We need a flat-deck delivery robot with a touch screen on a mast. The customer runs hospital stores, will own the fleet and pays for every repair, so a worn drive wheel has to be changed in 30 minutes with hand tools and no body covers off. Volume is 200 a year. We're a sheet-metal and machining shop with nobody who welds, and I won't pay for any steel mould over 300 mm. Aim for a build cost of €6,500.

It carries 100 kg, usually in a 600 x 400 mm crate, on a deck no higher than 400 mm. Staff load it carelessly: on the level the load's centre may be only 160 mm from the tail. On ramps they'll centre it. Keep it under 550 mm wide, 800 mm long and 1,100 mm high, and let it turn on the spot in a 900 mm corridor. Two technicians lift it into a van, so 52 kg empty. People lean on the screen, so allow for a 200 N push to the rear at the top of it.

It works indoors on dry floors at 1 m/s, for an 8 hour shift, then charges itself at a dock. The buildings have 1:12 ramps and 6 mm door strips, which it must cross from a standstill. It must stay put on a ramp when power fails or someone hits the stop button. Some routes pass open stairs, so it has to notice a drop and stop. When it breaks down, a porter must be able to push it away by hand.

## Design

**What ramps, strips and careless loading ask for**

I measure y rearward from the body's middle. The parts add up to an estimated 58 kg empty, so the laden robot weighs about 1,550 N.

- Ramp: 1,550/12 + 2% rolling drag = 160 N.
- 6 mm strip: a 100 mm caster needs √(50² − 44²)/44 = 0.54 of its load as push. With the load in the middle of the deck the front casters carry about 516 N, so 279 N, or some 300 N with drag.
- Tail loading: the load's centre is at y = 172.
- Screen push: 200 N, about 970 mm above the floor.

**Keeping the drive wheels loaded**

Turning on the spot calls for two drive wheels near the middle and a swivelling caster at each corner. The question is how six wheels share an uneven floor.

| Choice | Taken | Alternative | Why it loses |
|---|---|---|---|
| Drive wheel support | Rocker joining each drive wheel to the caster behind it | Sprung drive wheels | A grip of 0.35 on the ramp needs 160/0.35 = 457 N on them. Springs set to that leave the casters only 109 N of the 566 N empty robot |
| | | All six fixed to the plate | A dip deeper than the tyres' squash leaves the drive wheels hanging |
| Drive | Direct hub motors | Geared motors | Gearboxes wear, and the operator pays |
| Body | Vacuum-formed ABS | Injection moulding | 665 mm long against a 300 mm limit on steel moulds |

The rockers turn at y = 130. The drive axle is 135 mm ahead of the pivot, and the rear caster touches the floor 152 mm behind it in forward travel. The drive wheels therefore take 152/287 = 53% of what the chassis puts on the rockers, plus most of the rockers' own weight: about 582 N with 100 kg in the middle of the deck. The ramp then needs a grip of 160/582 = 0.27, and about 0.35 in reverse.

The pivot also sets the tail limit. Empty, the front casters carry about 218 N at 356 mm ahead of it. So 100 kg may sit 218 × 356/981 = 79 mm behind it, at y = 209; I allow 205. The brief's 172 is inside that. Rubber buffers end the rocker's swing at 4° each way.

**Hub motor, brake and a wheel that drops out**

| Per wheel, 140 mm tyre | Needed | Available |
|---|---|---|
| Ramp | 5.6 N·m | 7 N·m rated |
| 6 mm strip, load mid-deck | 10.5 N·m | 16 N·m peak |
| 6 mm strip, load at the tail | 13.9 N·m | 16 N·m peak |
| Holding on the ramp | 4.5 N·m | 10 N·m spring-applied brake |

There is no reducer. Two 6002 bearings carry each wheel on a fixed 15 mm axle. With the load at the tail, one wheel carries about 401 N, 69 mm outside its clamp: 27.7 N·m on a 300 mm³ section is 92 MPa, against a yield of about 750 for quenched and tempered 42CrMo4.

The axle sits in a slot that opens downward. With the robot lifted, two plugs parted and seven screws out, wheel and brake drop out together.

**Casters under a low plate**

The base plate's underside is 120 mm high and the wheels are 100 mm. That leaves 20 mm, too little for a swivel head. So a 14 mm arm passes over the wheel, and the swivel bearings sit above the arm, in housings on the plate in front and in blocks on the rockers behind. One-sided arms let a wheel come off outward after its cap and circlip.

**Deck, mast and head**

The mast stands on the front edge. It leaves 602 mm behind its screw heads, just enough for the crate, and keeps its weight ahead of the pivot. Two steel rails carry the deck on four posts, the rear pair directly over the pivot. With the load 42 mm behind those posts, each rail sees 490 N × 42 mm, about 24 MPa in bending. Its 3 mm web is worked harder where it sits on the post: an estimated 150 MPa against 235, still to be tested.

The mast's spine is 100 x 40 x 2 mm aluminium box. A 200 N push gives 132 N·m at its upper bolts, or 20 MPa through the holes, where 6063-T6 yields at about 170. The screen leans back 35° for a standing reader.

**Making 200 a year without welding**

| Pieces | Material | Process | What it asks of the shape |
|---|---|---|---|
| Base plate; rockers | S355; S235 | Laser, tapped | Flat, with joints screwed |
| Rails, bulkhead, beam | S235 | Laser, bent | Plain channels |
| Battery cover, shelf, small brackets | DC01 | Laser, bent | Open folds |
| Deck; mast covers | Aluminium 5052 | Laser; covers also bent | Countersunk screws; two half-shells |
| Body shells | ABS, 3 mm | Vacuum formed, routed | 1° draft, round edges |
| Head, three pieces | ABS; the back PA6-GF30, painted | Injection moulded | Under 300 mm, drafted |
| Caster hubs | PA6-GF30 | Injection moulded, bored | Seats finished by machining |
| Caster arms | Aluminium 6061 | Extruded, sawn | One constant section |
| Motor drums and covers, blocks | Aluminium 6061 | Turned or milled | Seats bored to size |
| Axles, kingpins; pivot shaft, stub axles | 42CrMo4; C45 | Turned, ground | Round steps |
| Scanner and camera housings, stop collar | PA12 | Powder printed | No tool |
| Tyres | Natural rubber | Pressed | Two-plate mould |

The €6,500 decides for formed shells and for a steel base plate. Aluminium of equal stiffness would weigh about half.

**Bought units, supply and cables**

Bought parts include motor kits, brakes, bearings, the 38.4 V 25 Ah battery, servo driver, computers, display, lidar, two depth cameras and four drop sensors. The stop button opens both the contactor's coil circuit and the driver's enable line; the brakes then close by spring.

Motor leads leave through the axle's bore, hang in a loop for the rocker's swing and pass the plate in grommets. Head cables run inside the spine. The router sits between steel and aluminium, so its antennas are stuck to the ABS side walls.

**Order of assembly and service**

Rockers, posts, casters, bulkhead and front beam go on the base plate, then the motors from below. The computer and electrics shelf follow, then lower shell, scanner and slot roof. Spine, battery and upper shell come next, then rails and deck, mast covers, head and rear panel. For service inside, the loose mat lifts off 14 deck screws.

**Check against the brief**

The model still lacks the tail feet, contact edge, larger battery, brake lever and safety-rated scanner named below. They hold up its release.

| Target | Verdict |
|---|---|
| 100 kg, centre 160 mm from tail, level | Met on paper at rest: limit y = 205 against 172. The front casters then keep 218 − 981 × 42/356 = 102 N, or 36 N·m about the pivot, and with the load's centre 150 mm above the deck each m/s² takes about 49 N·m. A hard start would lift the nose onto the buffers, so the controller must cap acceleration at 0.4 m/s², which takes 20; a brake stop in reverse, at 286/158 = 1.8 m/s², takes 89 and can still lift it, so how buffers and tail feet catch it has to be worked out. Rail webs to be tested |
| 600 x 400 crate | Met: 602 mm long, 482 mm wide |
| Deck 400 mm | Met: 345 |
| 550 x 800 x 1,100 mm | Met as drawn: 495 x 718 x 1,000; feet, contact edge and scanner must share the 82 mm of length left |
| Turn in 900 mm | Met as drawn: 809 mm circle; feet and contact edge must stay inside 900 |
| 52 kg | Missed: about 58 kg, and over 60 with the larger battery, feet and scanner; an aluminium base plate saves only about 3, so can the buyer's van have a lift? |
| 200 N on the screen | Spine holds. The neck sees an estimated 30 MPa, too near the 40 of ABS, and its steel bracket already reaches up to the slab; so the head's back, which alone is screwed to the bracket, is PA6-GF30, good for about 100, to be tested. Missed for stability when empty: front casters lift at about 88 N, and it can tip at about 150 N with the rear casters swung forward, 180 N with them behind. Feet behind the tail must catch it, also with a load there; their reach has to be worked out |
| 1 m/s | Met by motor rating on the level: 150 W at 7 N·m is 21 rad/s, or 1.5 m/s. But the controller, which has the slope from the computer's inertial sensor, must allow only 0.7 m/s down a 1:12 ramp; to be tested, and does that suit the buyer's routes? |
| 8 hours | Missed with an aged pack: 960 Wh/120 W = 8 h, no reserve. With a tenth in hand it needs 960/(0.8 × 0.9) = 1,333 Wh, about 3.3 kg more. On the same footprint that pack is about 50 mm taller and pushes the servo driver into the deck, so its shape and place have to be worked out. The 120 W only covers rails, brakes and laden rolling (52 + 36 + 31 W), without losses in converters and motors, so the pack's energy must first be worked out again with them; running time to be tested |
| 1:12 ramp, drive and hold | Torque met: 200 N against 160, brakes 286 N against 129. Grip and motor heat to be tested |
| 6 mm strip from rest | Torque met with the load mid-deck; the pull, 80 mm below the pivot, then takes 300 × 80/287 = 84 N off the drive wheels, so the tyres need a grip of 300/498 = 0.60, and empty even 125/185 = 0.68, both to be tested. With the load at the tail the rear casters, which meet the strip 24 mm ahead of their axles, ask for about 365 × 287/263 = 398 N. Motors of 12.5 N·m peak would give only 357; at 16 N·m they give 457, to be tested. Missed with a short, heavy crate against the mast: it takes 3 mm at most, and more torque doesn't help, since with 100 kg in a 400 mm crate even that asks the tyres for a grip of about 0.9. Will the buyer carry that? |
| Open stairs | Sensors meet the floor 470 mm ahead of the tyres; stopping takes about 330 mm on the level, but over 500 down a 1:12 ramp, where the controller must keep it to 0.7 m/s, which about halves that; to be tested |
| Self-charging | Contacts and docking sensor fitted; to be tested |
| Push by hand | About 31 N laden with the brakes released. Missed if the pack has cut itself off, since release needs its current. A sprung hand lever must open the brakes instead, and close them when let go; its cables must unhook for a wheel change |
| Wheel in 30 minutes, covers on | Covers stay on; time to be tested |
| 200 a year, no welding, steel moulds under 300 mm | Volume and no welding met by the processes chosen. The largest moulded piece, the head, is 203 mm wide, which leaves its mould 48 mm a side for walls and slides; the toolmaker has to confirm that |
| €6,500 | Not costed; formed shells and the steel base plate serve it; to be priced with every change, the safety-rated scanner first, as it may well be the dearest part |

Two more points stay open. The deck's rear edge bears only about 40 kg before the nose lifts onto the buffers, so the tail feet must be laid out for a load on that edge too. There is no contact bumper, so people are protected only by lidar, cameras, two rear ultrasonic sensors and the stop button, and that safety case is still open. A safety-rated scanner that cuts the drive must replace the lidar, in a slot about twice as high. Some 100 mm deep against 46 ahead of the bulkhead, it will stand out of the front, and the camera above it must move up. The tail needs a contact edge that reaches past its feet, and reversing must be slow enough to stop within its squash.

design.py (build123d, millimetres) builds the pieces and their assembly, and ends with product, the parts list, where each made piece names the folder of its shop programs. Its other words: bodies: what moves as one, the first standing still; joins: how the copies of a body hold; joints: a tree, each at 0 in the pose drawn; holds_by: the pair that keeps a setting, or hand, or load; flexible: thin and springy; stops: copies that meet at the end of a range; rolls: how it runs on the floor; cables: drawn only; order: each copy with the way it comes from, and how far; show: about six seconds of the product at work; along: threaded on before the wire is fixed; carries: the load of its use; yearly: how many are made in a year; spec: the ratings, loads, sizes and flows of such a product; drives: what moves each axis; tools: tool points with their payload. Part 1 of 4:

FILE: design.py
"""Flat-deck delivery robot for 100 kg: two braked hub motors on rockers, four casters, and a mast with a touch screen. It drives toward -y."""

import functools
import math

from build123d import *


SIDES = (1, -1)
UP, DOWN, FORE, AFT = (0, 0, 1), (0, 0, -1), (0, -1, 0), (0, 1, 0)
ON = (Align.CENTER, Align.CENTER, Align.MIN)
UNDER = (Align.CENTER, Align.CENTER, Align.MAX)
PITCH = {3: 0.5, 4: 0.7, 5: 0.8, 6: 1, 8: 1.25, 10: 1.5, 12: 1, 16: 1}
CLEAR = {3: 3.4, 4: 4.5, 5: 5.5, 6: 6.6, 8: 9}  # ISO 273 medium
SINK = 2.24  # ISO 10642 head, in screw diameters
CLINCH_HOLE = {3: 4.2, 4: 5.4}
INSERT_D, INSERT_L = 4, 4  # M3 heat-set insert
PRESS = 0.04  # interference of ground pins in reamed aluminium
BOND = 0.04  # play of bonded round seats
RING_FIT, HUB_FIT = 0.02, 0.08  # grip on the bearings' outer rings: in aluminium (N7) and in nylon
LEAD_IN = 0.5


def grid(dx, dy, x=0, y=0):
    """The four corners of a dx by dy pattern about (x, y)."""
    return [(x + i * dx / 2, y + j * dy / 2) for i in SIDES for j in SIDES]


def pair(*spots):
    """The spots on the right, then their mirror images on the left."""
    return [(side * x, *rest) for side in SIDES for x, *rest in spots]


def ring(d, count, x=0, y=0, start=0):
    """Evenly spaced spots on a circle of diameter d about (x, y)."""
    angles = [math.radians(start + k * 360 / count) for k in range(count)]
    return [(x + d / 2 * math.cos(a), y + d / 2 * math.sin(a)) for a in angles]


# Body shells
WIDTH, LENGTH, CORNER_R = 495, 665, 35
WALL, EDGE_R = 3, 6
DRAFT = 1  # the walls lean in to leave the forming tool
LEAN = math.tan(math.radians(DRAFT))
BAND_Z, LEDGE_Z, SLOT_Z, SHELL_Z, TOP_Z = 86, 133, 179, 179.5, 339
WAIST_X, WAIST_Y, WAIST_R = 225, 293, 25
SLOT_END_Y, SLOT_END_R = -120, 12  # the end's upper corner is square
PILLAR_X, TAIL_X = 246, 233  # the light wall runs from the one to the other
WAIST_OPENING = (396, 570, 16)
TOP_OPENING = (440, 608, 16)
SPINE_NOTCH = (104, 36, 6)
SHELL_SCREW_X, SHELL_SCREW_YS = 229, (-255, -85, 85, 255)  # under the mat
SHELL_SCREWS = pair(*[(SHELL_SCREW_X, y) for y in SHELL_SCREW_YS])
STRIP_W, STRIP_L, STRIP_T, STRIP_HOLES = 14, 530, 4, [(0, y) for y in SHELL_SCREW_YS]
ROOF_T, ROOF_PLAY = 3, 0.5  # the roof's edge is the upper shell's pilot
SHELL_REST = (50, 20, 8)  # four blocks inside the upper shell stand on the roof beside the outer pillars

# Side lights, along the light wall from its middle
LIGHT_Y, LIGHT_Z, LIGHT_H, LIGHT_R = 82, 156, 22, 4
LIGHT_PANES = ((-174, -103), (-96, 174))
DIFFUSER_L, DIFFUSER_H, DIFFUSER_T, PANE_PLAY = 372, 30, 9, 0.4
LIGHT_ROOMS, LIGHT_ROOM_H, LIGHT_ROOM_DEEP = ((-173, -106), (-93, 173)), 18, 7.5
LIGHT_SCREWS = [(-180, 0), (-99.5, 0), (180, 0)]
LIGHT_BOARD, LIGHT_PLUG = (DIFFUSER_L, 24), (62, 0)
LIGHT_TAPER = math.atan2(PILLAR_X - TAIL_X, WAIST_Y - SLOT_END_Y)

# Deck
DECK_T, DECK_INSET = 4, 9.5
TRIM_W, TRIM_H = 3, 5
MAT_T, MAT_PLAY, MAST_PLAY = 2, 0.5, 1  # the mat lies loose inside the edge, and lifts off the deck's screws
DECK_Z = TOP_Z + DECK_T
RAIL_X, RAIL_W, RAIL_H, RAIL_L, RAIL_T = 150, 40, 25, 600, 3  # they carry the deck's tail to the posts over the pivot

# Frame
BASE_Z, BASE_T, BASE_SIZE = 120, 4, (430, 584, 20)
FLOOR_Z = BASE_Z + BASE_T
PIVOT_Y, PIVOT_Z = 130, 80
POST_D, POST_YS, POST_THREAD = 20, (-165, PIVOT_Y), 14
POST_L = TOP_Z - RAIL_T - FLOOR_Z
POSTS, PIVOT_POSTS = pair(*[(RAIL_X, y) for y in POST_YS]), pair((RAIL_X, PIVOT_Y))
PILLAR_D, PILLAR_THREAD = 10, 12
PILLAR_L = SLOT_Z - WALL - FLOOR_Z
PILLAR_YS = (-150, 66, 174)
PILLARS = pair(*[(206, y) for y in PILLAR_YS])
BULKHEAD_W, BULKHEAD_T, BULKHEAD_FLANGE = 220, 5, 42
BULKHEAD_WINDOW, BULKHEAD_WINDOW_Z, GUARD_T = (90, 30, 8), 201, 1.5
FOOT_SCREWS = pair((40, -249), (72, -249))
BULKHEAD_DECK_SCREWS = pair((60, -256))
DECK_SCREWS = {5: POSTS + BULKHEAD_DECK_SCREWS, 4: SHELL_SCREWS}
GROMMETS = {"Motor grommet": (16, BASE_T, 5), "Brake grommet": (12, BASE_T, 3), "Lidar grommet": (12, BULKHEAD_T, 4)}  # hole, panel, cable
MOTOR_GROMMET, BRAKE_GROMMET, GROMMET_LIP = (112, -80), (141, -140), 2.5
LEAD_PLUGS = {"Motor plug": (5, 16, 40), "Brake plug": (3, 10, 28)}  # cable, diameter, length
LOOP_X, MOTOR_PLUG_Y, BRAKE_PLUG_Y = 47, -42.5, -74

# Front beam and bump roller
BEAM_W, BEAM_Y, BEAM_Z, BEAM_DEEP, BEAM_T = 174, -268, 49, 36, 4
ROLLER_D, ROLLER_W, ROLLER_R, ROLLER_Y, ROLLER_Z = 80, 32, 3, -288, 76
ROLLER_PIN_D, ROLLER_PIN_END, ROLLER_PLAY = 12, 10, 0.5
CHEEK_X = ROLLER_W / 2 + ROLLER_PLAY
CHEEK_H, CHEEK_NOSE, CHEEK_R, CHEEK_T, CHEEK_STEP = 54, 30, 22, 18, 6
CHEEK_SCREWS = [(9, 8), (9, -8)]  # from the inner face, from the axis
CHEEK_THREAD = 10

# Drop sensors, on the slot roof at all four corners
# They look out through the slot and meet the floor 470 ahead of the leading tyres; laden, the robot stops from 1 m/s in 330.
DROP_X, DROP_Y, DROP_DIP = 182, 292, 25
DROP_W, DROP_FOOT, DROP_SEAT, DROP_T = 40, 28, 28, 2
DROP_GAP_W, DROP_GAP_Y, DROP_SCREWS = 16, 7, pair((14, 18))  # outward from the bracket's bend
DROP_SENSOR, DROP_SENSOR_Y, DROP_SENSOR_SCREWS = (31, 20, 13), -16, pair((11, 0))

AXLE_Y, CASTER_X, FRONT_Y, REAR_Y, TRAIL = -5, 170, -254, 254, 28  # the wheels stand in far enough to swing inside the band
KINGPINS = pair((CASTER_X, FRONT_Y), (CASTER_X, REAR_Y))
FRONT_PINS = KINGPINS[::2]
WHEEL_D, WHEEL_W, WHEEL_SHOULDER, WHEEL_GROOVES = 100, 40, 3, 22
WHEEL_CROWN = 4  # the tread bears on a small round patch, which swivels easily
GROOVE_W, GROOVE_DEEP = 2, 1.5
BEAD_D, BEAD_R = 80, 0.7  # the groove round each sidewall
HUB_DRAFT, CAP_SEAT_D = 0.25, 29
HUB_D, HUB_W, HUB_RIM, HUB_WEB, HUB_BOSS_D, HUB_BOSS_W, HUB_STEP_D = 74, 38, 4, 4, 34, 30, 25.5
WHEEL_BEARING = (12, 28, 8, 17.1)  # 6001-2RS, sealed and greased: bore, outside, width, inner ring
WHEEL_BEARING_ZS = (-15, 2)
CLIP_Z, CLIP_T, CLIP_GROOVE_D, CLIP_GROOVE_W = 10, 1, 11.5, 1.1  # DIN 471 12 x 1
CAP_D, CAP_H, CAP_PLUG, CAP_HOLLOW = 33, 6, 4, 21
ARM_L, ARM_TOP_Z, ARM_TOP_T, ARM_OVER = 58, 116, 14, 14
ARM_LEG_X, ARM_LEG_T, ARM_LEG_Z = 23, 20, 38
ARM_FOOT_X, ARM_FOOT_TOP, ARM_FOOT_WALL = 66, 68, 6  # the foot swings under the band, also with the rocker on its buffer
STUB_SEAT, STUB_COLLAR_D, STUB_END = 14, 16, 13
BEARING = (15, 32, 9, 20.4)  # 6002-2RS, in swivels and motors
RING_SEAT_D = BEARING[1] - RING_FIT
KINGPIN_SEAT_D, KINGPIN_COLLAR_D, KINGPIN_THREAD_L, KINGPIN_WASHER = 16, 20, 18, (10.5, 20, 4)
SWIVEL_HOLE, SWIVEL_FLANGE_D, SWIVEL_FLANGE_T, SWIVEL_D, SWIVEL_PCD = 28, 64, 12, 42, 52
SWIVEL_SPAN, SPACER_BORE = 40, 15.5  # at this span a laden caster climbs a 10 mm sill at a third of the bearings' static rating
SWIVEL_H = SWIVEL_SPAN + BEARING[2]

# Hub motors, along the axle outward from the tyre's middle
DRIVE_X, DRIVE_D, DRIVE_W, DRIVE_SHOULDER, DRIVE_GROOVES = 186, 140, 46, 7, 30
DRUM_D, DRUM_BORE, DRUM_OPEN, DRUM_FLOOR, DRUM_FACE = 120, 108, -25, 10, 21
DRUM_RIM_D, DRUM_DISH_D, DRUM_HOLE = 104, 92, 27
WINDING_ROOM, COVER_ROOM = (53, 100, 5), (38, 96, 4)  # ring grooves for the windings' heads in drum and cover: inside, outside, depth
DRUM_PCD, DRUM_SCREWS, DRUM_THREAD = 114, 6, 8
MAGNET_ID, STACK_Z, STACK_L, POLES = 96, -22, 32, 20  # 2 mm NdFeB magnets in a 4 mm steel ring
STATOR_D, STATOR_BORE, STATOR_SLOTS, STATOR_HUB, STATOR_WEB = 95, 20, 18, (-9, 7), (-2, 3)  # insulated 0.35 mm electrical steel, class F windings
STATOR_HUB_D, YOKE_BORES, YOKE_D, SHOE_T, SHOE_W = 32, (53, 56), 63, 2.5, 13
COIL_R, COIL_H, COIL_W, COIL_HEAD = 38, 14, 10.4, 3  # each on a tooth 6.5 wide
STATOR_SEAT_D = STATOR_BORE + 0.03  # ground for a press fit in the stator's H7 bore
RATED_TORQUE, PEAK_TORQUE = 7, 16  # 15 and 35 kPa of shear in the air gap; 200 and 457 N at the tyres, where 6 degrees laden take 192, and a 6 mm strip with the load at the tail 398
KEY_W, KEY_L, KEY_DEEP = 4, 14, 2.5  # DIN 6885 A
KEY_Z = sum(STATOR_HUB) / 2
ENCODER_D, ENCODER_ID, ENCODER_T, ENCODER_SEAT, READER_R, READER_HOLE = 50, 38, 3, 1, 22, 4
COVER_T, COVER_SPIGOT, COVER_BOSS_D, COVER_END = 5, 2, 40, -39
COVER_SQUARE, COVER_SQUARE_L = 34, 8  # drives the brake disc
COVER_FACE = DRUM_OPEN + COVER_SPIGOT
SEAL = (15, 26, 7)
AXLE_END, AXLE_FLAT_END, AXLE_FLATS, AXLE_COLLAR_D = -109, -69, 12, 24
AXLE_BORE, AXLE_BORE_STEP, AXLE_ROOM = 7.5, -52, 9.5  # wider where the lead's cores part
LEAD_SLOT_W, LEAD_SLOT, LEAD_SLOT_DEEP = 7, (-18, -2), 2
LEAD_SEAL = (5, 8.2, 10)  # squeezed by 22% between the lead and the axle's bore
HUB_RING_D, HUB_RING_ID, HUB_RING_T = 70, 58, 2
HUB_CAP_D, HUB_CAP_H, HUB_CAP_PLUG = 52, 3, 1.5

# Holding brakes, from the rocker outward; together they hold 286 N, 1.8 times the laden robot's pull on 6 degrees
BRAKE_D, BRAKE_L, BRAKE_BORE, BRAKE_MOUTH, BRAKE_MOUTH_Z = 96, 28, 18, 44, 18
BRAKE_SCREWS, BRAKE_THREAD = ring(66, 3, start=90), 10
DISC_D, DISC_T, DISC_Z, DISC_AIR, DISC_PLAY = 70, 4, 21, 0.1, 0.3

# Rockers
# Each joins a drive wheel to the caster behind it, so that the drive wheels carry about a third of the weight, empty or with a centred load, and follow the floor by 13 each way.
# On the level the front casters stay down with 100 kg centred as far back as y = 205, or with 40 kg on the deck's rear edge.
# With 100 kg in the middle of the deck, the robot takes a square sill of 7 from rest (327 N), and one of 10 at 0.5 m/s.
# The axle's slot is open below: with its plugs parted and the screws of clamp and brake out, a drive wheel drops out with its brake.
ROCK = 4
ROCKER_X, ROCKER_T, ROCKER_LOW, ROCKER_HIGH = DRIVE_X + AXLE_FLAT_END, 10, 45, 110
ROCKER_OUT, BRAKE_Z = ROCKER_X + ROCKER_T, AXLE_FLAT_END + ROCKER_T
ROCKER_AXLE_SLOT, ROCKER_PIVOT_HOLE = 16, 32
ROCKER_BOLTS = [(y, PIVOT_Z) for y in (AXLE_Y - 54, PIVOT_Y - 32, PIVOT_Y + 28)]  # y, z
BLOCK_W, BLOCK_H, BLOCK_Z, BLOCK_OVER, BLOCK_THREAD = AXLE_FLAT_END - AXLE_END, 35, 63, 10, 14
BLOCK_X, BLOCK_ENDS = ROCKER_X - BLOCK_W / 2, (ROCKER_BOLTS[0][0] - BLOCK_OVER, ROCKER_BOLTS[-1][0] + BLOCK_OVER)
CLAMP, CLAMP_SCREWS = (BLOCK_W - 2, 46, 10), grid(22, 28)  # tightened to 3 N m, on the axle alone
CLAMP_Z = DRIVE_D / 2 - BEARING[0] / 2
BUSH_BORE, BUSH_D, BUSH_L, BUSH_FLANGE_D, BUSH_WALL = 20, 23, 16.5, 30, 1.5  # ISO 3547 flanged bush
PIVOT_D, PIVOT_WAIST_D, PIVOT_PLAY, PIVOT_SPACER = BUSH_BORE - 0.04, 25, 0.2, (20.5, 28)
PIVOT_BLOCK, PIVOT_BLOCK_X, PIVOT_BLOCK_SCREWS = (28, 50, 56), 143, [(0, 17), (0, -17)]
SWIVEL_BLOCK_W, SWIVEL_BLOCK_L, SWIVEL_BLOCK_THREAD = 65, 50, 17
SWIVEL_BLOCK_SCREWS = grid(28, 28, 0, SWIVEL_H / 2)  # y, z
BUFFER_D, BUFFER_H, BUFFER_STUD, BUFFER_Y = 20, 15, 10, -110
BUFFER_X = ROCKER_X + ROCKER_T / 2
TOE_GAP = round((PIVOT_Y - BUFFER_Y + BUFFER_D / 2) * math.tan(math.radians(ROCK)))  # between the rocker's toe and each buffer
WHEEL_NOTCH_X, WHEEL_NOTCH_L, ARM_NOTCH_D = 113, 124, 128
ROCKER_SLOT_W, ROCKER_SLOT_YS = 18, (PIVOT_Y + 12, REAR_Y)

# Stirrups, the light brackets ahead of the drive wheels
STIRRUP_XS, STIRRUP_Z, STIRRUP_W, STIRRUP_T, STIRRUP_FLANGE = (88, 178), 38, 36, 3, 26
STIRRUP_SCREWS = [(STIRRUP_XS[0] - 17, 0), (STIRRUP_XS[1] + 17, 0)]

# Mast
MAST_W, MAST_D, MAST_R, MAST_Y, MAST_T, MAST_TOP = 162, 50, 10, -328, 1.5, 830  # the covers meet the head's neck in a seam
SEAM_Y, SEAM_GAP = -306, 0.6
MAST_BACK = MAST_Y + MAST_D
SPINE_W, SPINE_D, SPINE_T, SPINE_R, SPINE_Z, SPINE_TOP = 100, 40, 2, 3, 225, 828
SPINE_BACK = MAST_BACK - MAST_T
SPINE_BOLTS = grid(60, 65, 0, 277.5)  # x, z
SPINE_PEGS, PEG_HOLE, PEG_SEAT = [(0, z) for _, z in SPINE_BOLTS[:2]], 5.1, 8.7  # two screws hold the nut plate, and their heads hang the spine on the bulkhead
NUT_PLATE = (92, 105, 10)  # flush with the spine's foot
MAST_BOSSES, BOSS_D, BOSS_FOOT_D, BOSS_FOOT_T, BOSS_THREAD = grid(64, 290, 0, 565), 10, 22, 2, 10
BOSS_L = MAST_D - 2 * MAST_T - SPINE_T
BRACKET_SCREWS, NECK_SCREWS = grid(64, 30, 0, 797), grid(120, 78, 0, 886)  # the neck is held at its stiff corners, up to the head's slab
HEAD_BRACKET_Z, HEAD_BRACKET_T = 835, 6
HEAD_BRACKET = [(42, -65, 3), (42, 0, 5), (70, 0, 3), (70, 100, 5), (50, 100, 5), (40, 26, 12)]  # the right half of a fork, x and z from its shoulder
HEAD_BRACKET_HOLES = [(x, z - HEAD_BRACKET_Z) for x, z in BRACKET_SCREWS + NECK_SCREWS]

# Head, in the plane of its face: x across, y up the face from the nose, z out of it
HEAD_W, HEAD_H, HEAD_T, HEAD_CORNER, HEAD_EDGE, HEAD_WALL = 203, 144, 40, 22, 7, 3
HEAD_LEAN, NOSE_Y, NOSE_Z, CREASE_Z = 35, -376, 869, 835
FLARE, FLARE_TURN = 21.5, 6.5  # the cheeks open upward and toward the front
HEAD = Plane((0, NOSE_Y, NOSE_Z), (1, 0, 0), (0, -math.cos(math.radians(HEAD_LEAN)), math.sin(math.radians(HEAD_LEAN))))
UPRIGHT = HEAD.location.inverse()
HEAD_SEAM = (SEAM_Y - SEAM_GAP / 2, HEAD_T - HEAD_WALL - SEAM_GAP / 2)  # up the neck at that y, then along the slab at that depth
GLASS, GLASS_Y, GLASS_T, GLASS_SEAT, PANEL_SIZE = (183, 106, 9), 62, 2.5, 1.5, (166, 94, 7)
SCREEN_POSTS, SCREEN_POST_Z, SCREEN_COMPUTER = grid(92, 58, 0, GLASS_Y), -15, (100, 66, 13)
HEAD_SCREWS, HEAD_BOSS_D, HEAD_POST, WELL_D, HEAD_TONGUE = pair((91, 88), (66, 133)), 8, 18, 6.4, 1.6
MIC, MIC_D = (77, 133), 5
STOP, STOP_D, STOP_H, STOP_TRAVEL = (-33, -276, 984), 24, 13, 3
STOP_DEEP, STOP_FLAT, STOP_TAB, STOP_TABS = 28, 7, (2.8, 0.5, 6), grid(8, 7)  # a 16 mm barrel, 15 over its flat, with four solder tabs
COLLAR_H, COLLAR_HOLE, COLLAR_TOP, COLLAR_PLAY = 19, 20.5, 3, 0.3  # the switch clamps the collar's top, and takes panels of 1 to 3.5
COLLAR_FOOT, COLLAR_SCREWS = (46, 14, 3), pair((17, 0))
BLISTER_W, BLISTER_Y, BLISTER_Z, BLISTER_R, BLISTER_DRAFT = 32, -263, 930, 5, 3  # room in the head's back for the switch's tabs and wires
FOLD_R, NECK_ROOT_R, BLISTER_ROOT_R = 3, 2, 1.5  # the hollow corners of the head's back; the wall keeps its thickness round them
CROWN = Plane(HEAD.from_local_coords((0, HEAD_H, -HEAD_EDGE)), (1, 0, 0), HEAD.y_dir - HEAD.z_dir * LEAN)
COLLAR_SEAT = Plane(CROWN.intersect(Axis(STOP, UP)), CROWN.x_dir, CROWN.z_dir)
CHIN_DEEP = 42
CHIN = Plane(HEAD.from_local_coords((0, (CHIN_DEEP - HEAD_EDGE) * LEAN, -CHIN_DEEP)), (1, 0, 0), -HEAD.y_dir - HEAD.z_dir * LEAN)
CHIN_WINDOW, CHIN_WINDOW_T, CHIN_SEAT, CHIN_OPENING = (103, 21), 2, 1.5, (93, 16)

# Cameras and scanner
CAMERA, CAMERA_SCREWS = (60, 17, 10), pair((20, 0))
CAMERA_PLATE, CAMERA_PLATE_SCREWS = (86, 17, 2), pair((37.5, 0))
CAMERA_PLUG = (14, 9, 2)  # clears the 12.35 x 6.5 grip of a USB Type-C plug
CAMERA_WINDOW, HOLDER = (62, 18, 2.6), (86, 22)
BEZEL, BEZEL_Z, BEZEL_PANEL, BEZEL_SLIT = (88, 21, 9), 196.5, (66, 15), (58, 5)
SCANNER_W, SCANNER_H, SCANNER_Y, SCANNER_WALL, SCANNER_PLAY = 67, 44, -326, 3, 1
SCANNER_Z = (LEDGE_Z + SLOT_Z) / 2
SCAN_Z, SCAN_SLIT, SCAN_BACK = 164, 7, -296  # the beam leaves by the frame's opening, two flat, polished panes beside it, and a slit in the housing's sides
SCANNER_SCREWS = pair((26, SCANNER_Z - 6))
FRAME, FRAME_RECESS, FRAME_OPENING, FRAME_R = (66, 43, 5), (56, 35, 3), (30, 29), 2
SCANNER_PANE = ((FRAME[0] - FRAME_OPENING[0]) / 2, SCAN_SLIT, FRAME[2] - FRAME_RECESS[2])
LIDAR, LIDAR_Y, LIDAR_PLUG_Z = (39, 39, 35), -305, 146
LIDAR_Z = SCANNER_Z - SCANNER_H / 2 + SCANNER_WALL
LIDAR_SCREWS = pair((13, LIDAR_Y))

# Battery, shelf and electrics
SHEET_T, PAD, PAD_X = 1.5, (50, 220, 4), 30
CUSHION, CUSHION_X, CUSHION_SQUEEZE = (18, 220, 8), 87, 2.5
BATTERY, BATTERY_Y, POLE_X, POLE_ZS = (200, 260, 130), -55, 90, (85, 60, 40)  # plus, minus, data
BATTERY_Z = FLOOR_Z + PAD[2]
HOOD_Z = BATTERY_Z + BATTERY[2] + CUSHION[2] - CUSHION_SQUEEZE + SHEET_T
HOOD_W, HOOD_FLANGE, HOOD_LIP, HOOD_LIP_L, HOOD_PLAY = 160, 22, 24, 230, 0.5
HOOD_SCREWS = grid(120, BATTERY[1] + 30, 0, BATTERY_Y)
DRIVER, DRIVER_Y, DRIVER_PORTS = (130, 97, 31), 0, {"plus": 40, "minus": 17, "can": -20, "enable": -41, "brake": -55}
ROUTER, ROUTER_Y = (80, 60, 24), -130
ANTENNA, ANTENNA_Y, ANTENNA_Z = (20, 80, 3), -110, 260  # upright inside each ABS side wall, outboard of the deck's rails
COMPUTER, COMPUTER_Y = (140, 110, 45), 215
CONTACTOR, CONTACTOR_AT = (44, 40, 46), (66, 172)
FUSE_BOX, FUSE_BOX_AT, FUSE_STUD_X, FUSE_WAYS = (44, 52, 24), (66, 238), 14, {"board": -16, "bus": 0, "release": 16}
EAR, EAR_T = 12, 2
DRIVER_SCREWS = grid(DRIVER[0] + EAR, DRIVER[1] - 24, 0, DRIVER_Y)
ROUTER_SCREWS = pair(((ROUTER[0] + EAR) / 2, ROUTER_Y))
COMPUTER_SCREWS = grid(COMPUTER[0] + EAR, COMPUTER[1] - 24, 0, COMPUTER_Y)
CONTACTOR_SCREWS = [(CONTACTOR_AT[0] + x, y) for x, y in pair(((CONTACTOR[0] + EAR) / 2, CONTACTOR_AT[1]))]
FUSE_BOX_SCREWS = [(FUSE_BOX_AT[0] + x, y) for x, y in pair(((FUSE_BOX[0] + EAR) / 2, FUSE_BOX_AT[1]))]
SHELF_UNIT_SCREWS = CONTACTOR_SCREWS + FUSE_BOX_SCREWS
COMPUTER_PORTS = dict(zip(("left speaker", "lidar", "power", "motion", "router", "head camera", "camera", "right speaker"), range(-56, 57, 16)))
SHELF_W, SHELF_L, SHELF_Y, SHELF_Z, SHELF_FLANGE = 216, 158, 204, 200, 22  # the flanges turn in, clear of the rockers
SHELF_SCREWS = grid(SHELF_W - 28, 70, 0, SHELF_Y + 10)
SPEAKER_W, SPEAKER_H, SPEAKER_PITCH, SPEAKERS = 52, 32, 42, pair((187, 104))
BOARD_T, BOARD_R, BOARD_HOLE, STANDOFF_L = 1.6, 3, 3.2, 10
BOARD_Z = SHELF_Z - SHEET_T + STANDOFF_L
POWER_BOARD, POWER_BOARD_AT = (130, 84), (-38, 172)
MOTION_BOARD, MOTION_BOARD_AT = (110, 56), (-48, 250)
POWER_HOLES, MOTION_HOLES = grid(POWER_BOARD[0] - 10, POWER_BOARD[1] - 10), grid(MOTION_BOARD[0] - 10, MOTION_BOARD[1] - 10)
STANDOFFS = [(x + u, y + v) for (x, y), holes in ((POWER_BOARD_AT, POWER_HOLES), (MOTION_BOARD_AT, MOTION_HOLES)) for u, v in holes]
POWER_PLUGS = {"stop": (-47, -35), "head": (-34, -35), "router": (-20, -35), "enable": (-3, -35), "computer": (14, -35), "contactor": (30, -35), "battery": (46, -35),
               "motion": (-39, 35), "switch": (-18, 35), "charger": (5, 35), "dock": (44, 35), "brake output": (-57, -18), "left brake": (-57, -6), "right brake": (-57, 6), "release": (-57, 18)}
MOTION_PLUGS = {"power": (-31, -22), "left front drop": (-10, -22), "can": (3, -22), "computer": (17, -22), "right front drop": (34, -22),
                "left light": (-40, 22), "left rear drop": (-29, 22), "left sonar": (-15, 22), "beacon": (0, 22), "right sonar": (15, 22), "right rear drop": (29, 22), "right light": (40, 22), "battery": (45, -4)}

# Rear panel, seen from behind
PANEL, PANEL_Z, PANEL_WINDOW, PANEL_SCREWS = (240, 112, 2), 256, (200, 84, 8), grid(220, 80)
PANEL_FRAME_T = 4
PANEL_HOLE, BARREL_D, BARREL_L, PANEL_NUT = 16.2, 16, 26, (2, 3)
PANEL_UNITS = {"Sonar": [(82, 24), (-82, 24)], "Power switch": [(52, 24)], "Beacon sensor": [(22, 24)], "Charging socket": [(-10, 24)], "Release switch": [(-82, -16)]}
BREAKER, BREAKER_AT, BREAKER_BUSH, BREAKER_TABS, TAB_L = (29, 15, 32), (-48, 24), 12, pair((9, 0)), 10
DOCK, DOCK_R, DOCK_Y, DOCK_SCREWS, DOCK_WINDOW = (128, 44, 8), 6, -16, pair((55, 0)), (76, 32)
CONTACT, CONTACT_YS, CONTACT_SEAT, CONTACT_SCREW_X = (90, 12, 5), (10, -10), 2, 30
CONTACT_HOLES = pair((CONTACT_SCREW_X, 0))
CONTACT_SCREWS = [(x, y) for y in CONTACT_YS for x, _ in CONTACT_HOLES]


def wall_plane(way, z):
    """The upper shell's front (-1) or rear (1) face at height z, with z pointing out and y up."""
    return Plane((0, way * (LENGTH / 2 - (z - SHELL_Z) * LEAN), z), (-way, 0, 0), (0, way, LEAN))


def light_plane(side):
    """The light wall's outer face, with z pointing out and x to the rear."""
    sin, cos = math.sin(LIGHT_TAPER), math.cos(LIGHT_TAPER)
    x = PILLAR_X - (LIGHT_Y - SLOT_END_Y) * sin / cos - (LIGHT_Z - LEDGE_Z) * LEAN / cos
    return Plane((side * x, LIGHT_Y, LIGHT_Z), (-side * sin, cos, 0), (side * cos, sin, LEAN))


def routed(face, lean=LEAN):
    """The plane in which a wall's windows are cut."""
    x, y = round(face.z_dir.X), round(face.z_dir.Y)
    return Plane(face.origin, (round(face.x_dir.X), round(face.x_dir.Y), 0), (x, y, -lean))


def wheel_plane(x, y, d):
    """The middle plane of a wheel on the floor, with z pointing outboard and y up."""
    side = math.copysign(1, x)
    return Plane((x, y, d / 2), (0, side, 0), (side, 0, 0))


FRONT, REAR = wall_plane(-1, BEZEL_Z), wall_plane(1, PANEL_Z)
LIGHTS = [light_plane(side) for side in SIDES]
MOTORS = [wheel_plane(side * DRIVE_X, AXLE_Y, DRIVE_D) for side in SIDES]
WHEELS = [wheel_plane(x, y - math.copysign(TRAIL, y), WHEEL_D) for x, y in KINGPINS]
REST_Z = SLOT_Z + ROOF_T + SHELL_REST[1] / 2 + SHELL_REST[2] * LEAN
RESTS = [Plane((side * (WIDTH / 2 - WALL - (REST_Z - SHELL_Z) * LEAN), y, REST_Z), AFT, (-side, 0, -LEAN)) for side in SIDES for y in PILLAR_YS[::2]]
ANTENNAS = [Plane((side * (WIDTH / 2 - WALL - (ANTENNA_Z - SHELL_Z) * LEAN), ANTENNA_Y, ANTENNA_Z), AFT, (-side, 0, -LEAN)) for side in SIDES]
DROPS = [Plane((side * DROP_X, way * DROP_Y, SLOT_Z + ROOF_T), (way, 0, 0), UP) for side in SIDES for way in (-1, 1)]  # y points out
DROP_SLOPE = Location((0, 0, DROP_T), (-DROP_DIP, 0, 0))


# Shapes that many pieces share


def outline(points):
    """A polygon through (x, y) or (x, y, corner radius)."""
    with BuildSketch() as shape:
        with BuildLine():
            Polyline(*[p[:2] for p in points], close=True)
        make_face()
        for x, y, radius in (p for p in points if len(p) > 2 and p[2]):
            fillet(shape.vertices().sort_by_distance((x, y, 0))[0], radius)
    return shape.sketch


def folded(path, t, radius=None):
    """The section of a sheet folded at right angles; its middle runs along path."""
    radius, corners = radius or t, [Vector(p) for p in path]
    ways = [(b - a).normalized() for a, b in zip(corners, corners[1:])]
    edges = {1: [], -1: []}
    for corner, before, after in zip(corners, [ways[0], *ways], [*ways, ways[-1]]):
        turn = round(before.cross(after).Z)
        left = Vector(0, 0, 1).cross(before + after if turn else before) * t / 2
        for side, edge in edges.items():
            spot = corner + left * side
            edge.append((spot.X, spot.Y, abs(turn) * (radius if turn == side else radius + t)))
    return outline(edges[-1] + edges[1][::-1])


def turned(outside, inside=()):
    """A round piece about z from its outer and inner contours, each (diameter, z) with z rising."""
    inside = inside or [(0, outside[0][1]), (0, outside[-1][1])]
    points = [(d / 2, z) for d, z in (*outside, *inside[::-1])]
    with BuildPart() as piece:
        revolve(Plane.XZ * outline([p for k, p in enumerate(points) if p != points[k - 1]]), Axis.Z)
    return piece.part


def sleeve(bore, d, length):
    return turned([(d, 0), (d, length)], [(bore, 0), (bore, length)])


def chamfered(d, z0, z1, size=LEAD_IN):
    """The contour of a cylinder with both edges broken; a negative size opens the mouths of a bore."""
    return [(d - 2 * size, z0), (d, z0 + abs(size)), (d, z1 - abs(size)), (d - 2 * size, z1)]


def shaft(*steps):
    """The contour of steps (diameter, from z, to z), with a lead-in at each end."""
    points = [point for d, z0, z1 in steps for point in ((d, z0), (d, z1))]
    (d0, z0), (d1, z1) = points[0], points[-1]
    return [(d0 - 2 * LEAD_IN, z0), (d0, z0 + LEAD_IN), *points[1:-1], (d1, z1 - LEAD_IN), (d1 - 2 * LEAD_IN, z1)]


def bore(*steps):
    """The contour of a stepped bore (diameter, from z, to z), with a lead-in at each mouth."""
    points = [point for d, z0, z1 in steps for point in ((d, z0), (d, z1))]
    (d0, z0), (d1, z1) = points[0], points[-1]
    return [(d0 + 2 * LEAD_IN, z0), (d0, z0 + LEAD_IN), *points[1:-1], (d1, z1 - LEAD_IN), (d1 + 2 * LEAD_IN, z1)]


def drill_depth(size, depth):
    """Full-diameter depth of the core hole under a thread of that depth."""
    return depth + 3 * PITCH[size]


def tapped(size, depth):
    """The room of a blind tapped hole that runs down from z = 0."""
    core, floor = size - PITCH[size], -drill_depth(size, depth)
    return turned([(0, floor - 0.3 * core), (core, floor), (core, -depth), (size, -depth), (size, 0)])


def insert_hole():
    return turned([(INSERT_D, -INSERT_L - 2), (INSERT_D, 0)])


def plate(size, holes=(), radius=3):
    """A flat plate (length, width, thickness) on z = 0, with holes given as (diameter, spots)."""
    with BuildPart() as piece:
        with BuildSketch():
            RectangleRounded(size[0], size[1], radius)
            for d, spots in holes:
                with Locations(*spots):
                    Circle(d / 2, mode=Mode.SUBTRACT)
        extrude(amount=size[2])
    return piece.part


def centred(spots):
    """A hole pattern about its own middle."""
    x, y = (sum(v) / len(spots) for v in zip(*spots))
    return [(u - x, v - y) for u, v in spots]


def across(y):
    """An upright plane at y whose spots are (x, z), with its normal to the front."""
    return Plane.XZ.offset(-y)


# Body


def plan(inset):
    """The body's outline in plan, drawn in by inset."""
    with BuildSketch() as shape:
        RectangleRounded(WIDTH - 2 * inset, LENGTH - 2 * inset, CORNER_R - inset)
    return shape.sketch


def tub(shape, z0, z1, radius):
    """A drafted block on the shape at z0, with a round top edge."""
    with BuildPart() as block:
        extrude(Plane.XY.offset(z0) * shape, z1 - z0, dir=UP, taper=DRAFT)
        fillet(block.edges().group_by(Axis.Z)[-1], radius)
    return block.part


def upper_body(inset, skirt=0, edge=EDGE_R):
    """The upper shell as a solid, drawn in by inset and lengthened downward by skirt."""
    return tub(plan(inset - skirt * LEAN), SHELL_Z - skirt, TOP_Z - inset, edge - inset)


def top_opening():
    with BuildSketch() as shape:
        RectangleRounded(*TOP_OPENING)
        with Locations((0, -TOP_OPENING[1] / 2)):
            RectangleRounded(*SPINE_NOTCH)
    return shape.sketch


def make_upper_shell():
    with BuildPart() as shell:
        add(upper_body(0))
        add(upper_body(WALL, 1), mode=Mode.SUBTRACT)
        extrude(Plane.XY.offset(TOP_Z) * top_opening(), -2 * WALL, mode=Mode.SUBTRACT)
        with Locations(*[(x, y, TOP_Z) for x, y in SHELL_SCREWS]):
            Hole(CLEAR[4] / 2, 2 * WALL)
        for face, window, d, screws in ((FRONT, CAMERA_WINDOW, CLEAR[3], CAMERA_PLATE_SCREWS), (REAR, PANEL_WINDOW, CLEAR[4], PANEL_SCREWS)):
            with BuildSketch(routed(face)):
                RectangleRounded(*window)
            extrude(amount=2 * WALL, both=True, mode=Mode.SUBTRACT)
            with Locations(face), Locations(*screws):
                Hole(d / 2, 2 * WALL)
    return shell.part


def waist(inset):
    """The wall of the slot in plan: set back round the front, flush at the pillars, tapering to the tail."""
    y, r = SLOT_END_Y + inset, WAIST_R - inset
    half = [(WAIST_X - inset, inset - WAIST_Y, r), (WAIST_X - inset, y, 8 + inset), (PILLAR_X - inset, y, 8 - inset), (TAIL_X - inset, WAIST_Y - inset, r)]
    return outline(half + [(-x, *rest) for x, *rest in half[::-1]])


def lower_body(inset, skirt=0, edge=EDGE_R):
    """The lower shell as a solid, drawn in by inset and lengthened downward by skirt."""
    sunk = 14
    cove_y, cove_z, cove_r = SLOT_END_Y - SLOT_END_R, LEDGE_Z + SLOT_END_R, SLOT_END_R + inset
    x = PILLAR_X - 2.5 - inset
    spool = [(x + 1, 0), (x + 1, 4 * SLOT_END_R), (x, 4 * SLOT_END_R), (x, cove_r, edge - inset)]
    with BuildPart() as cove:
        with Locations((0, cove_y, cove_z)):
            Box(2 * x, cove_r + 12, cove_r + 8, align=(Align.CENTER, Align.MIN, Align.MAX))
        with Locations((0, cove_y + 0.6, cove_z - 0.3)):
            add(revolve(outline(spool + [(-u, *rest) for u, *rest in spool[::-1]]), Axis.X, mode=Mode.PRIVATE), mode=Mode.SUBTRACT)
    with BuildPart() as body:
        add(tub(plan(inset - skirt * LEAN), BAND_Z - skirt, LEDGE_Z - inset, edge - inset))
        add(tub(waist(inset - sunk * LEAN), LEDGE_Z - sunk, SLOT_Z - inset, edge - inset))
        add(cove.part)
    return body.part


def waist_opening():
    with BuildSketch() as shape:
        RectangleRounded(*WAIST_OPENING)
    return shape.sketch


def panes(spans, height, play=0):
    with BuildSketch() as shape:
        for start, end in spans:
            with Locations(((start + end) / 2, 0)):
                RectangleRounded(end - start - 2 * play, height - 2 * play, LIGHT_R - play)
    return shape.sketch


def make_lower_shell():
    with BuildPart() as shell:
        add(lower_body(0))
        add(lower_body(WALL, 1), mode=Mode.SUBTRACT)
        extrude(Plane.XY.offset(SLOT_Z) * waist_opening(), -2 * WALL, mode=Mode.SUBTRACT)
        with Locations((0, -WAIST_Y, LEDGE_Z)):
            Box(SCANNER_W + 2 * SCANNER_PLAY, 30, 60, align=ON, mode=Mode.SUBTRACT)
        with Locations(*[(x, y, SLOT_Z) for x, y in PILLARS]):
            Hole(CLEAR[4] / 2, 2 * WALL)
        for face in LIGHTS:
            extrude(routed(face, 0) * panes(LIGHT_PANES, LIGHT_H), 4 * WALL, both=True, mode=Mode.SUBTRACT)
    return shell.part


def drop_gap():
    """The notch in bracket and slot roof that a drop sensor looks through."""
    with BuildPart() as gap:
        with BuildSketch(), Locations((0, DROP_GAP_Y + DROP_FOOT)):
            RectangleRounded(DROP_GAP_W, 2 * DROP_FOOT, 2)
        extrude(amount=2 * ROOF_T, both=True)
    return gap.part


def make_slot_roof():
    with BuildPart() as roof:
        with BuildSketch():
            add(plan(WALL + ROOF_PLAY))
            add(waist_opening(), mode=Mode.SUBTRACT)
            with Locations(*PILLARS):
                Circle(CLEAR[4] / 2, mode=Mode.SUBTRACT)
        extrude(amount=ROOF_T)
        with Locations(*[Pos(0, 0, -SLOT_Z) * plane.location for plane in DROPS]):
            add(drop_gap(), mode=Mode.SUBTRACT)
            with Locations(*DROP_SCREWS):
                Hole(CLEAR[3] / 2, ROOF_T)
    return roof.part


def make_diffuser():
    with BuildPart() as diffuser:
        Box(DIFFUSER_L, DIFFUSER_H, DIFFUSER_T, align=UNDER)
        extrude(panes(LIGHT_PANES, LIGHT_H, PANE_PLAY), WALL)
        extrude(Plane.XY.offset(-DIFFUSER_T) * panes(LIGHT_ROOMS, LIGHT_ROOM_H), LIGHT_ROOM_DEEP, mode=Mode.SUBTRACT)
        with Locations(*LIGHT_SCREWS):
            Hole(3 / 2)
    return diffuser.part


def make_shell_strip():
    return plate((STRIP_W, STRIP_L, STRIP_T), [(4, STRIP_HOLES)])


def make_shell_rest():
    return plate(SHELL_REST)


def deck_plan(inset):
    """The deck's outline, notched round the mast."""
    gap = MAST_PLAY + inset - (DECK_INSET - TRIM_W)
    with BuildSketch() as shape:
        add(plan(inset))
        with Locations((0, MAST_Y)):
            RectangleRounded(MAST_W + 2 * gap, 2 * (MAST_D + gap), MAST_R + gap, mode=Mode.SUBTRACT)
    return shape.sketch


def make_deck_plate():
    with BuildPart() as deck:
        extrude(deck_plan(DECK_INSET), DECK_T)
        for size, spots in DECK_SCREWS.items():
            with Locations(*[(x, y, DECK_T) for x, y in spots]):
                CounterSinkHole(CLEAR[size] / 2, SINK * size / 2, counter_sink_angle=90)
    return deck.part


def make_deck_edge():
    with BuildPart() as edge:
        with BuildSketch():
            add(deck_plan(DECK_INSET - TRIM_W))
            add(deck_plan(DECK_INSET), mode=Mode.SUBTRACT)
        extrude(amount=TRIM_H)
    return edge.part


def make_deck_mat():
    with BuildPart() as mat:
        extrude(deck_plan(DECK_INSET + MAT_PLAY), MAT_T)
    return mat.part


# Mast and head


def mast_cover(face_y, edge_y):
    """One half of the mast's skin: a channel with its web at face_y and its edges at edge_y."""
    x, y = (MAST_W - MAST_T) / 2, face_y + math.copysign(MAST_T / 2, edge_y - face_y)
    with BuildPart() as cover:
        section = folded([(-x, edge_y), (-x, y), (x, y), (x, edge_y)], MAST_T, MAST_R - MAST_T)
        extrude(Plane.XY.offset(TOP_Z) * section, MAST_TOP - TOP_Z, dir=UP)
    return cover.part


def make_mast_front():
    return mast_cover(MAST_Y, SEAM_Y - SEAM_GAP / 2)


def make_mast_back():
    with BuildPart() as cover:
        add(mast_cover(MAST_BACK, SEAM_Y + SEAM_GAP / 2))
        with Locations(across(MAST_BACK)), Locations(*MAST_BOSSES, *BRACKET_SCREWS):
            Hole(CLEAR[4] / 2)
    return cover.part


# The head's three mouldings are built in the plane of its face; UPRIGHT places what is given in the robot's frame.


def behind(y, depth):
    """All that lies behind the upright plane at y and deeper than depth under the head's face."""
    with BuildPart() as room:
        with Locations(UPRIGHT * Pos(0, y, NOSE_Z)):
            Box(500, 400, 700, align=(Align.CENTER, Align.MIN, Align.CENTER))
        with Locations((0, 0, -depth)):
            Box(600, 900, 600, align=UNDER, mode=Mode.INTERSECT)
    return room.part


def head_plan(inset):
    with BuildSketch(Plane.XY.offset(-HEAD_EDGE)) as shape:
        with Locations((0, HEAD_H / 2)):
            RectangleRounded(HEAD_W - 2 * inset, HEAD_H - 2 * inset, HEAD_CORNER - inset)
    return shape.sketch


@functools.cache
def head_slab(inset):
    """A leaning, drafted slab whose cheeks narrow to the mast, drawn in by inset."""
    with BuildPart() as slab:
        extrude(head_plan(HEAD_EDGE), 2 * HEAD_T, dir=DOWN, taper=DRAFT)
        for side in SIDES:
            outward = (side, math.tan(math.radians(FLARE_TURN)), -math.tan(math.radians(FLARE)))
            split(bisect_by=Plane(UPRIGHT * Plane((side * MAST_W / 2, MAST_Y, CREASE_Z), z_dir=outward).location).offset(-HEAD_EDGE), keep=Keep.BOTTOM)
        offset(amount=HEAD_EDGE - inset, kind=Kind.ARC)
        split(bisect_by=Plane(UPRIGHT).offset(MAST_TOP + 1 + inset), keep=Keep.TOP)
    return slab.part


def head_blister(inset):
    """The swelling under the stop switch, drawn in by inset."""
    with BuildPart() as blister:
        with Locations(UPRIGHT * Pos(STOP[0], BLISTER_Y - BLISTER_R, BLISTER_Z + BLISTER_R)):
            Box(2 * BLISTER_W, HEAD_T, HEAD_T, align=(Align.CENTER, Align.MAX, Align.MIN))
        for side in SIDES:
            split(bisect_by=Plane((STOP[0] + side * (BLISTER_W / 2 - BLISTER_R), 0, -HEAD_T), z_dir=(side, 0, -math.tan(math.radians(BLISTER_DRAFT)))), keep=Keep.BOTTOM)
        split(bisect_by=Plane.XY.offset(2 * BLISTER_R - HEAD_T), keep=Keep.BOTTOM)
        split(bisect_by=across(HEAD_H - HEAD_WALL - BLISTER_R - 1), keep=Keep.TOP)
        offset(amount=BLISTER_R - inset, kind=Kind.ARC)
    return blister.part


@functools.cache
def head_body(inset):
    """Slab, neck and blister as one solid, drawn in by inset. The neck is widest at its seam, and runs into the slab's back in a fillet, as the blister does."""
    x, r = MAST_W / 2 - inset, MAST_R - inset
    half = [(x - (SEAM_Y - MAST_Y) * LEAN, MAST_Y + inset, r), (x, HEAD_SEAM[0]), (x - (MAST_BACK - SEAM_Y) * LEAN, MAST_BACK - inset, r)]
    with BuildPart() as neck:
        extrude(Plane(UPRIGHT).offset(MAST_TOP - inset) * outline(half + [(-u, *rest) for u, *rest in half[::-1]]), HEAD_H, dir=Plane(UPRIGHT).z_dir)
        split(bisect_by=Plane.XY.offset(-HEAD_T / 2), keep=Keep.BOTTOM)
    with BuildPart() as body:
        Box(2 * HEAD_W, 3 * HEAD_H, 6 * HEAD_T)
        add(behind(SEAM_Y + HEAD_WALL - inset, HEAD_T - inset), mode=Mode.SUBTRACT)
        fillet(body.edges().filter_by(lambda edge: edge.is_interior), FOLD_R + inset)
        for swelling, radius in ((neck.part, NECK_ROOT_R), (head_blister(inset), BLISTER_ROOT_R)):
            add(swelling)
            fillet(body.edges(Select.NEW), radius + inset)
        add(head_slab(inset), mode=Mode.INTERSECT)
        add(neck.part)
    return body.part


def head_rebate(play=0):
    """The step in the housing's rim that takes the bezel's tongue."""
    return extrude(head_plan(HEAD_WALL / 2 + play), HEAD_TONGUE - play, dir=DOWN, mode=Mode.PRIVATE)


def make_head_bezel():
    foot, tip = -HEAD_WALL, -HEAD_POST
    taper = 2 * (foot - tip) * LEAN
    post = turned([(HEAD_BOSS_D, tip), (HEAD_BOSS_D + taper, foot + 0.5)], [(INSERT_D, tip), (INSERT_D, tip + INSERT_L + 1), (INSERT_D - 0.2, tip + INSERT_L + 1), (INSERT_D - 0.2 - taper, foot), (0, foot), (0, foot + 0.5)])
    with BuildPart() as bezel:
        add(head_slab(0))
        split(bisect_by=Plane.XY.offset(-HEAD_EDGE), keep=Keep.TOP)
        add(head_rebate(0.2))
        add(head_slab(HEAD_WALL), mode=Mode.SUBTRACT)
        with Locations(*HEAD_SCREWS):
            add(post)
        with BuildSketch(), Locations((0, GLASS_Y)):
            RectangleRounded(GLASS[0] + 0.6, GLASS[1] + 0.6, GLASS[2] + 0.3)
        extrude(amount=-GLASS_SEAT, mode=Mode.SUBTRACT)
        with BuildSketch():
            with Locations((0, GLASS_Y)):
                RectangleRounded(PANEL_SIZE[0] + 2, PANEL_SIZE[1] + 2, 2)
            with Locations(MIC):
                Circle(MIC_D / 2 + 0.1)
        extrude(amount=-HEAD_WALL - 1, mode=Mode.SUBTRACT)
    return bezel.part

def head_housing_moulding():
    chin = Plane(UPRIGHT * CHIN.location)
    with BuildPart() as housing:
        add(head_body(0))
        split(bisect_by=Plane.XY.offset(-HEAD_EDGE), keep=Keep.BOTTOM)
        for room in (head_body(HEAD_WALL), behind(*HEAD_SEAM), head_rebate()):
            add(room, mode=Mode.SUBTRACT)
        with BuildSketch(chin):
            SlotOverall(CHIN_WINDOW[0] + 0.6, CHIN_WINDOW[1] + 0.6)
        extrude(amount=CHIN_SEAT, both=True, mode=Mode.SUBTRACT)
        with BuildSketch(chin):
            RectangleRounded(*CAMERA_WINDOW)
        extrude(amount=-2 * HEAD_WALL, mode=Mode.SUBTRACT)
    return housing.part


def make_head_housing():
    with BuildPart() as housing:
        add(head_housing_moulding())
        with Locations(UPRIGHT * Pos(STOP)):
            Hole(COLLAR_HOLE / 2, STOP_DEEP)
        with Locations(UPRIGHT * COLLAR_SEAT.location), Locations(*COLLAR_SCREWS):
            Hole(CLEAR[3] / 2, 2 * HEAD_WALL)
    return housing.part


def stop_barrel(play=0):
    with BuildSketch() as barrel:
        Circle((BARREL_D + play) / 2)
        split(bisect_by=Plane.YZ.offset(STOP_FLAT + play / 2), keep=Keep.BOTTOM)
    return barrel.sketch


def make_stop_collar():
    """A cup whose slanted foot is screwed to the head's crown. The switch's nut lies inside it, and the flat in its top takes the twist."""
    seat = Plane(Pos(STOP).inverse() * COLLAR_SEAT.location)
    with BuildPart() as collar:
        Cylinder(STOP_D / 2, COLLAR_H, align=UNDER)
        split(bisect_by=seat, keep=Keep.TOP)
        with Locations(seat):
            add(plate(COLLAR_FOOT, [(CLEAR[3], COLLAR_SCREWS)], 5))
        with Locations((0, 0, -COLLAR_TOP)):
            Cylinder(COLLAR_HOLE / 2, COLLAR_H, align=UNDER, mode=Mode.SUBTRACT)
        extrude(stop_barrel(COLLAR_PLAY), -COLLAR_TOP, mode=Mode.SUBTRACT)
    return collar.part


def head_wells():
    """The wells in the back that take the heads of its screws."""
    floor = -HEAD_POST - HEAD_WALL
    with BuildPart() as wells:
        with Locations(*HEAD_SCREWS):
            add(turned([(WELL_D + HEAD_T * LEAN, -HEAD_T - 1), (WELL_D, floor), (CLEAR[3], floor), (CLEAR[3], -HEAD_POST)]))
    return wells.part


def head_back_moulding():
    with BuildPart() as back:
        add(head_body(0))
        add(behind(*HEAD_SEAM), mode=Mode.INTERSECT)
        add(head_body(HEAD_WALL), mode=Mode.SUBTRACT)
        with Locations(*HEAD_SCREWS):
            add(turned([(WELL_D + 4 + HEAD_T * LEAN, 1 - HEAD_T), (WELL_D + 4, -HEAD_POST)]))
        add(head_wells(), mode=Mode.SUBTRACT)
        with Locations(UPRIGHT * across(MAST_BACK).location), Locations(*NECK_SCREWS):
            add(turned([(20, HEAD_WALL - 0.5), (14, MAST_T + SPINE_T)]))
    return back.part


def make_head_back():
    with BuildPart() as back:
        add(head_back_moulding())
        with Locations(UPRIGHT * across(MAST_BACK).location), Locations(*NECK_SCREWS):
            Cylinder(CLEAR[4] / 2, 3 * HEAD_WALL, mode=Mode.SUBTRACT)
    return back.part


def make_camera_holder():
    with BuildPart() as holder:
        with BuildSketch():
            RectangleRounded(*HOLDER, 2.5)
            RectangleRounded(CAMERA[0] + 0.6, CAMERA[1] + 0.6, 2, mode=Mode.SUBTRACT)
        extrude(amount=CAMERA[2] + CHIN_SEAT - HEAD_WALL)
        with Locations(*CAMERA_PLATE_SCREWS):
            add(insert_hole(), rotation=(180, 0, 0), mode=Mode.SUBTRACT)
    return holder.part


def make_camera_window():
    with BuildPart() as window:
        with BuildSketch():
            SlotOverall(*CHIN_WINDOW)
        extrude(amount=CHIN_WINDOW_T)
    return window.part


def make_window_rim():
    with BuildPart() as rim:
        with BuildSketch():
            SlotOverall(*CHIN_WINDOW)
            SlotOverall(*CHIN_OPENING, mode=Mode.SUBTRACT)
        extrude(amount=CHIN_WINDOW_T)
    return rim.part


def make_camera_bezel():
    with BuildPart() as bezel:
        with BuildSketch():
            RectangleRounded(BEZEL[0], BEZEL[1], 2.5)
        extrude(amount=BEZEL[2])
        fillet(bezel.edges().group_by(Axis.Z)[-1], 1)
        Box(CAMERA[0] + 0.6, CAMERA[1] + 0.6, CAMERA[2] - WALL, align=ON, mode=Mode.SUBTRACT)
        with BuildSketch(Plane.XY.offset(BEZEL[2])):
            RectangleRounded(*BEZEL_PANEL, 2)
        extrude(amount=-0.8, mode=Mode.SUBTRACT)
        with BuildSketch():
            SlotOverall(*BEZEL_SLIT)
        extrude(amount=BEZEL[2], mode=Mode.SUBTRACT)
        with Locations(*CAMERA_PLATE_SCREWS):
            add(insert_hole(), rotation=(180, 0, 0), mode=Mode.SUBTRACT)
    return bezel.part


def make_camera_plate():
    with BuildPart() as holder:
        add(plate(CAMERA_PLATE, [(CLEAR[3], CAMERA_SCREWS + CAMERA_PLATE_SCREWS)]))
        with BuildSketch():
            RectangleRounded(*CAMERA_PLUG)
        extrude(amount=CAMERA_PLATE[2], mode=Mode.SUBTRACT)
    return holder.part


def make_scanner_housing():
    deep = SPINE_BACK - SCANNER_Y
    with BuildPart() as housing:
        with BuildSketch(across(SPINE_BACK)), Locations((0, SCANNER_Z)):
            RectangleRounded(SCANNER_W, SCANNER_H, 2)
            Rectangle(SCANNER_W - 2 * SCANNER_WALL, SCANNER_H - 2 * SCANNER_WALL, mode=Mode.SUBTRACT)
        extrude(amount=deep)
        with Locations(across(SPINE_BACK)), Locations(*SCANNER_SCREWS):
            Box(11, 10, 12, align=ON)
            add(insert_hole(), rotation=(180, 0, 0), mode=Mode.SUBTRACT)
        with BuildSketch(Plane.YZ), Locations((SCANNER_Y, SCAN_Z)):
            SlotOverall(2 * (SCAN_BACK - SCANNER_Y), SCAN_SLIT)
        extrude(amount=SCANNER_W, both=True, mode=Mode.SUBTRACT)
        with Locations(*[Location((x, y, LIDAR_Z - SCANNER_WALL), (180, 0, 0)) for x, y in LIDAR_SCREWS]):
            CounterSinkHole(CLEAR[3] / 2, SINK * 3 / 2, SCANNER_WALL, 90)
    return housing.part


def scanner_trim(side):
    """The part of the scanner's black front above (1) or below (-1) the beam."""
    with BuildPart() as frame:
        with BuildSketch():
            RectangleRounded(FRAME[0], FRAME[1], FRAME_R + 1)
            RectangleRounded(*FRAME_OPENING, FRAME_R, mode=Mode.SUBTRACT)
        extrude(amount=FRAME[2])
        with BuildSketch(Plane.XY.offset(FRAME[2])):
            RectangleRounded(*FRAME_RECESS[:2], FRAME_R)
        extrude(amount=-FRAME_RECESS[2], mode=Mode.SUBTRACT)
        split(bisect_by=Plane((0, SCAN_Z - SCANNER_Z + side * SCAN_SLIT / 2, 0), z_dir=(0, side, 0)), keep=Keep.TOP)
    return frame.part


def make_scanner_frame():
    return scanner_trim(-1)


def make_scanner_brow():
    return scanner_trim(1)


def make_scanner_pane():
    with BuildPart() as pane:
        Box(*SCANNER_PANE, align=ON)
    return pane.part


# Wheels


def tyre_section(d, bore, width, shoulder, crown, draft=0):
    """A tyre's section, x out from its axis; the tread falls by crown toward its round shoulders."""
    edge, half = d / 2 - crown, width / 2
    with BuildSketch() as section:
        with BuildLine():
            Polyline((edge, -half), (bore / 2 - draft, -half), *[(bore / 2, 0)] * bool(draft), (bore / 2 - draft, half), (edge, half))
            if crown:
                ThreePointArc((edge, half), (d / 2, 0), (edge, -half))
            else:
                Line((edge, half), (edge, -half))
        make_face()
        fillet(section.vertices().group_by(Axis.X)[-1], shoulder)
    return section.sketch


def tyre(d, bore, width, shoulder, grooves, crown=0, draft=0):
    """Its cross grooves follow the tread, and end as notches in the shoulders."""
    with BuildSketch() as groove:
        with Locations((d / 2, 0)):
            Rectangle(2 * (crown + shoulder + GROOVE_DEEP), width + 2)
        add(tyre_section(d - 2 * GROOVE_DEEP, bore, width - 2 * GROOVE_DEEP, shoulder, crown), mode=Mode.SUBTRACT)
    cutter = extrude(Plane.XZ * groove.sketch, GROOVE_W / 2, both=True, mode=Mode.PRIVATE)
    with BuildPart() as piece:
        revolve(Plane.XZ * tyre_section(d, bore, width, shoulder, crown, draft), Axis.Z)
        with PolarLocations(0, grooves, 180 / grooves + 90):
            add(cutter, mode=Mode.SUBTRACT)
    return piece.part


def make_caster_tyre():
    with BuildPart() as piece:
        add(tyre(WHEEL_D, HUB_D + BOND, WHEEL_W, WHEEL_SHOULDER, WHEEL_GROOVES, WHEEL_CROWN, HUB_DRAFT * WHEEL_W / HUB_W))
        with Locations(*[(0, 0, side * WHEEL_W / 2) for side in SIDES]):
            Torus(BEAD_D / 2, BEAD_R, mode=Mode.SUBTRACT)
    return piece.part


def make_drive_tyre():
    return tyre(DRIVE_D, DRUM_D + BOND, DRIVE_W, DRIVE_SHOULDER, DRIVE_GROOVES)


HUB_SEAT_D, CAP_Z = WHEEL_BEARING[1] - HUB_FIT, HUB_BOSS_W / 2
HUB_STEP, HUB_MOUTH = (WHEEL_BEARING_ZS[0] + WHEEL_BEARING[2], WHEEL_BEARING_ZS[1]), WHEEL_BEARING_ZS[1] + WHEEL_BEARING[2]
HUB_INNER_SEAT = [(HUB_SEAT_D + 2 * LEAD_IN, -CAP_Z), (HUB_SEAT_D, LEAD_IN - CAP_Z), (HUB_SEAT_D, HUB_STEP[0]), (HUB_STEP_D + 0.4, HUB_STEP[0])]
HUB_OUTER_SEAT = [(HUB_STEP_D, HUB_STEP[1]), (HUB_SEAT_D, HUB_STEP[1]), (HUB_SEAT_D, HUB_MOUTH), (CAP_SEAT_D, HUB_MOUTH + LEAD_IN), (CAP_SEAT_D + 0.16, CAP_Z)]


def make_caster_hub():
    half, boss, web = HUB_W / 2, HUB_BOSS_W / 2, HUB_WEB / 2
    rim_r, boss_r = HUB_D / 2, HUB_BOSS_D / 2
    upper = [(rim_r - HUB_DRAFT, half), (rim_r - HUB_RIM + 0.6, half, 1), (rim_r - HUB_RIM, web, 1.5), (boss_r, web, 1.5), (boss_r - 0.3, boss)]
    lower = [(r, -z, *rest) for r, z, *rest in upper[::-1]]
    seats = [(d / 2, z) for d, z in reversed(HUB_INNER_SEAT + HUB_OUTER_SEAT)]
    with BuildPart() as hub:
        revolve(Plane.XZ * outline([(rim_r, 0), *upper, *seats, *lower]), Axis.Z)
    return hub.part


CAP_OUTSIDE = shaft((CAP_SEAT_D - BOND, CAP_Z - CAP_PLUG, CAP_Z), (CAP_D, CAP_Z, CAP_Z + CAP_H))
CAP_DIMPLE = 5
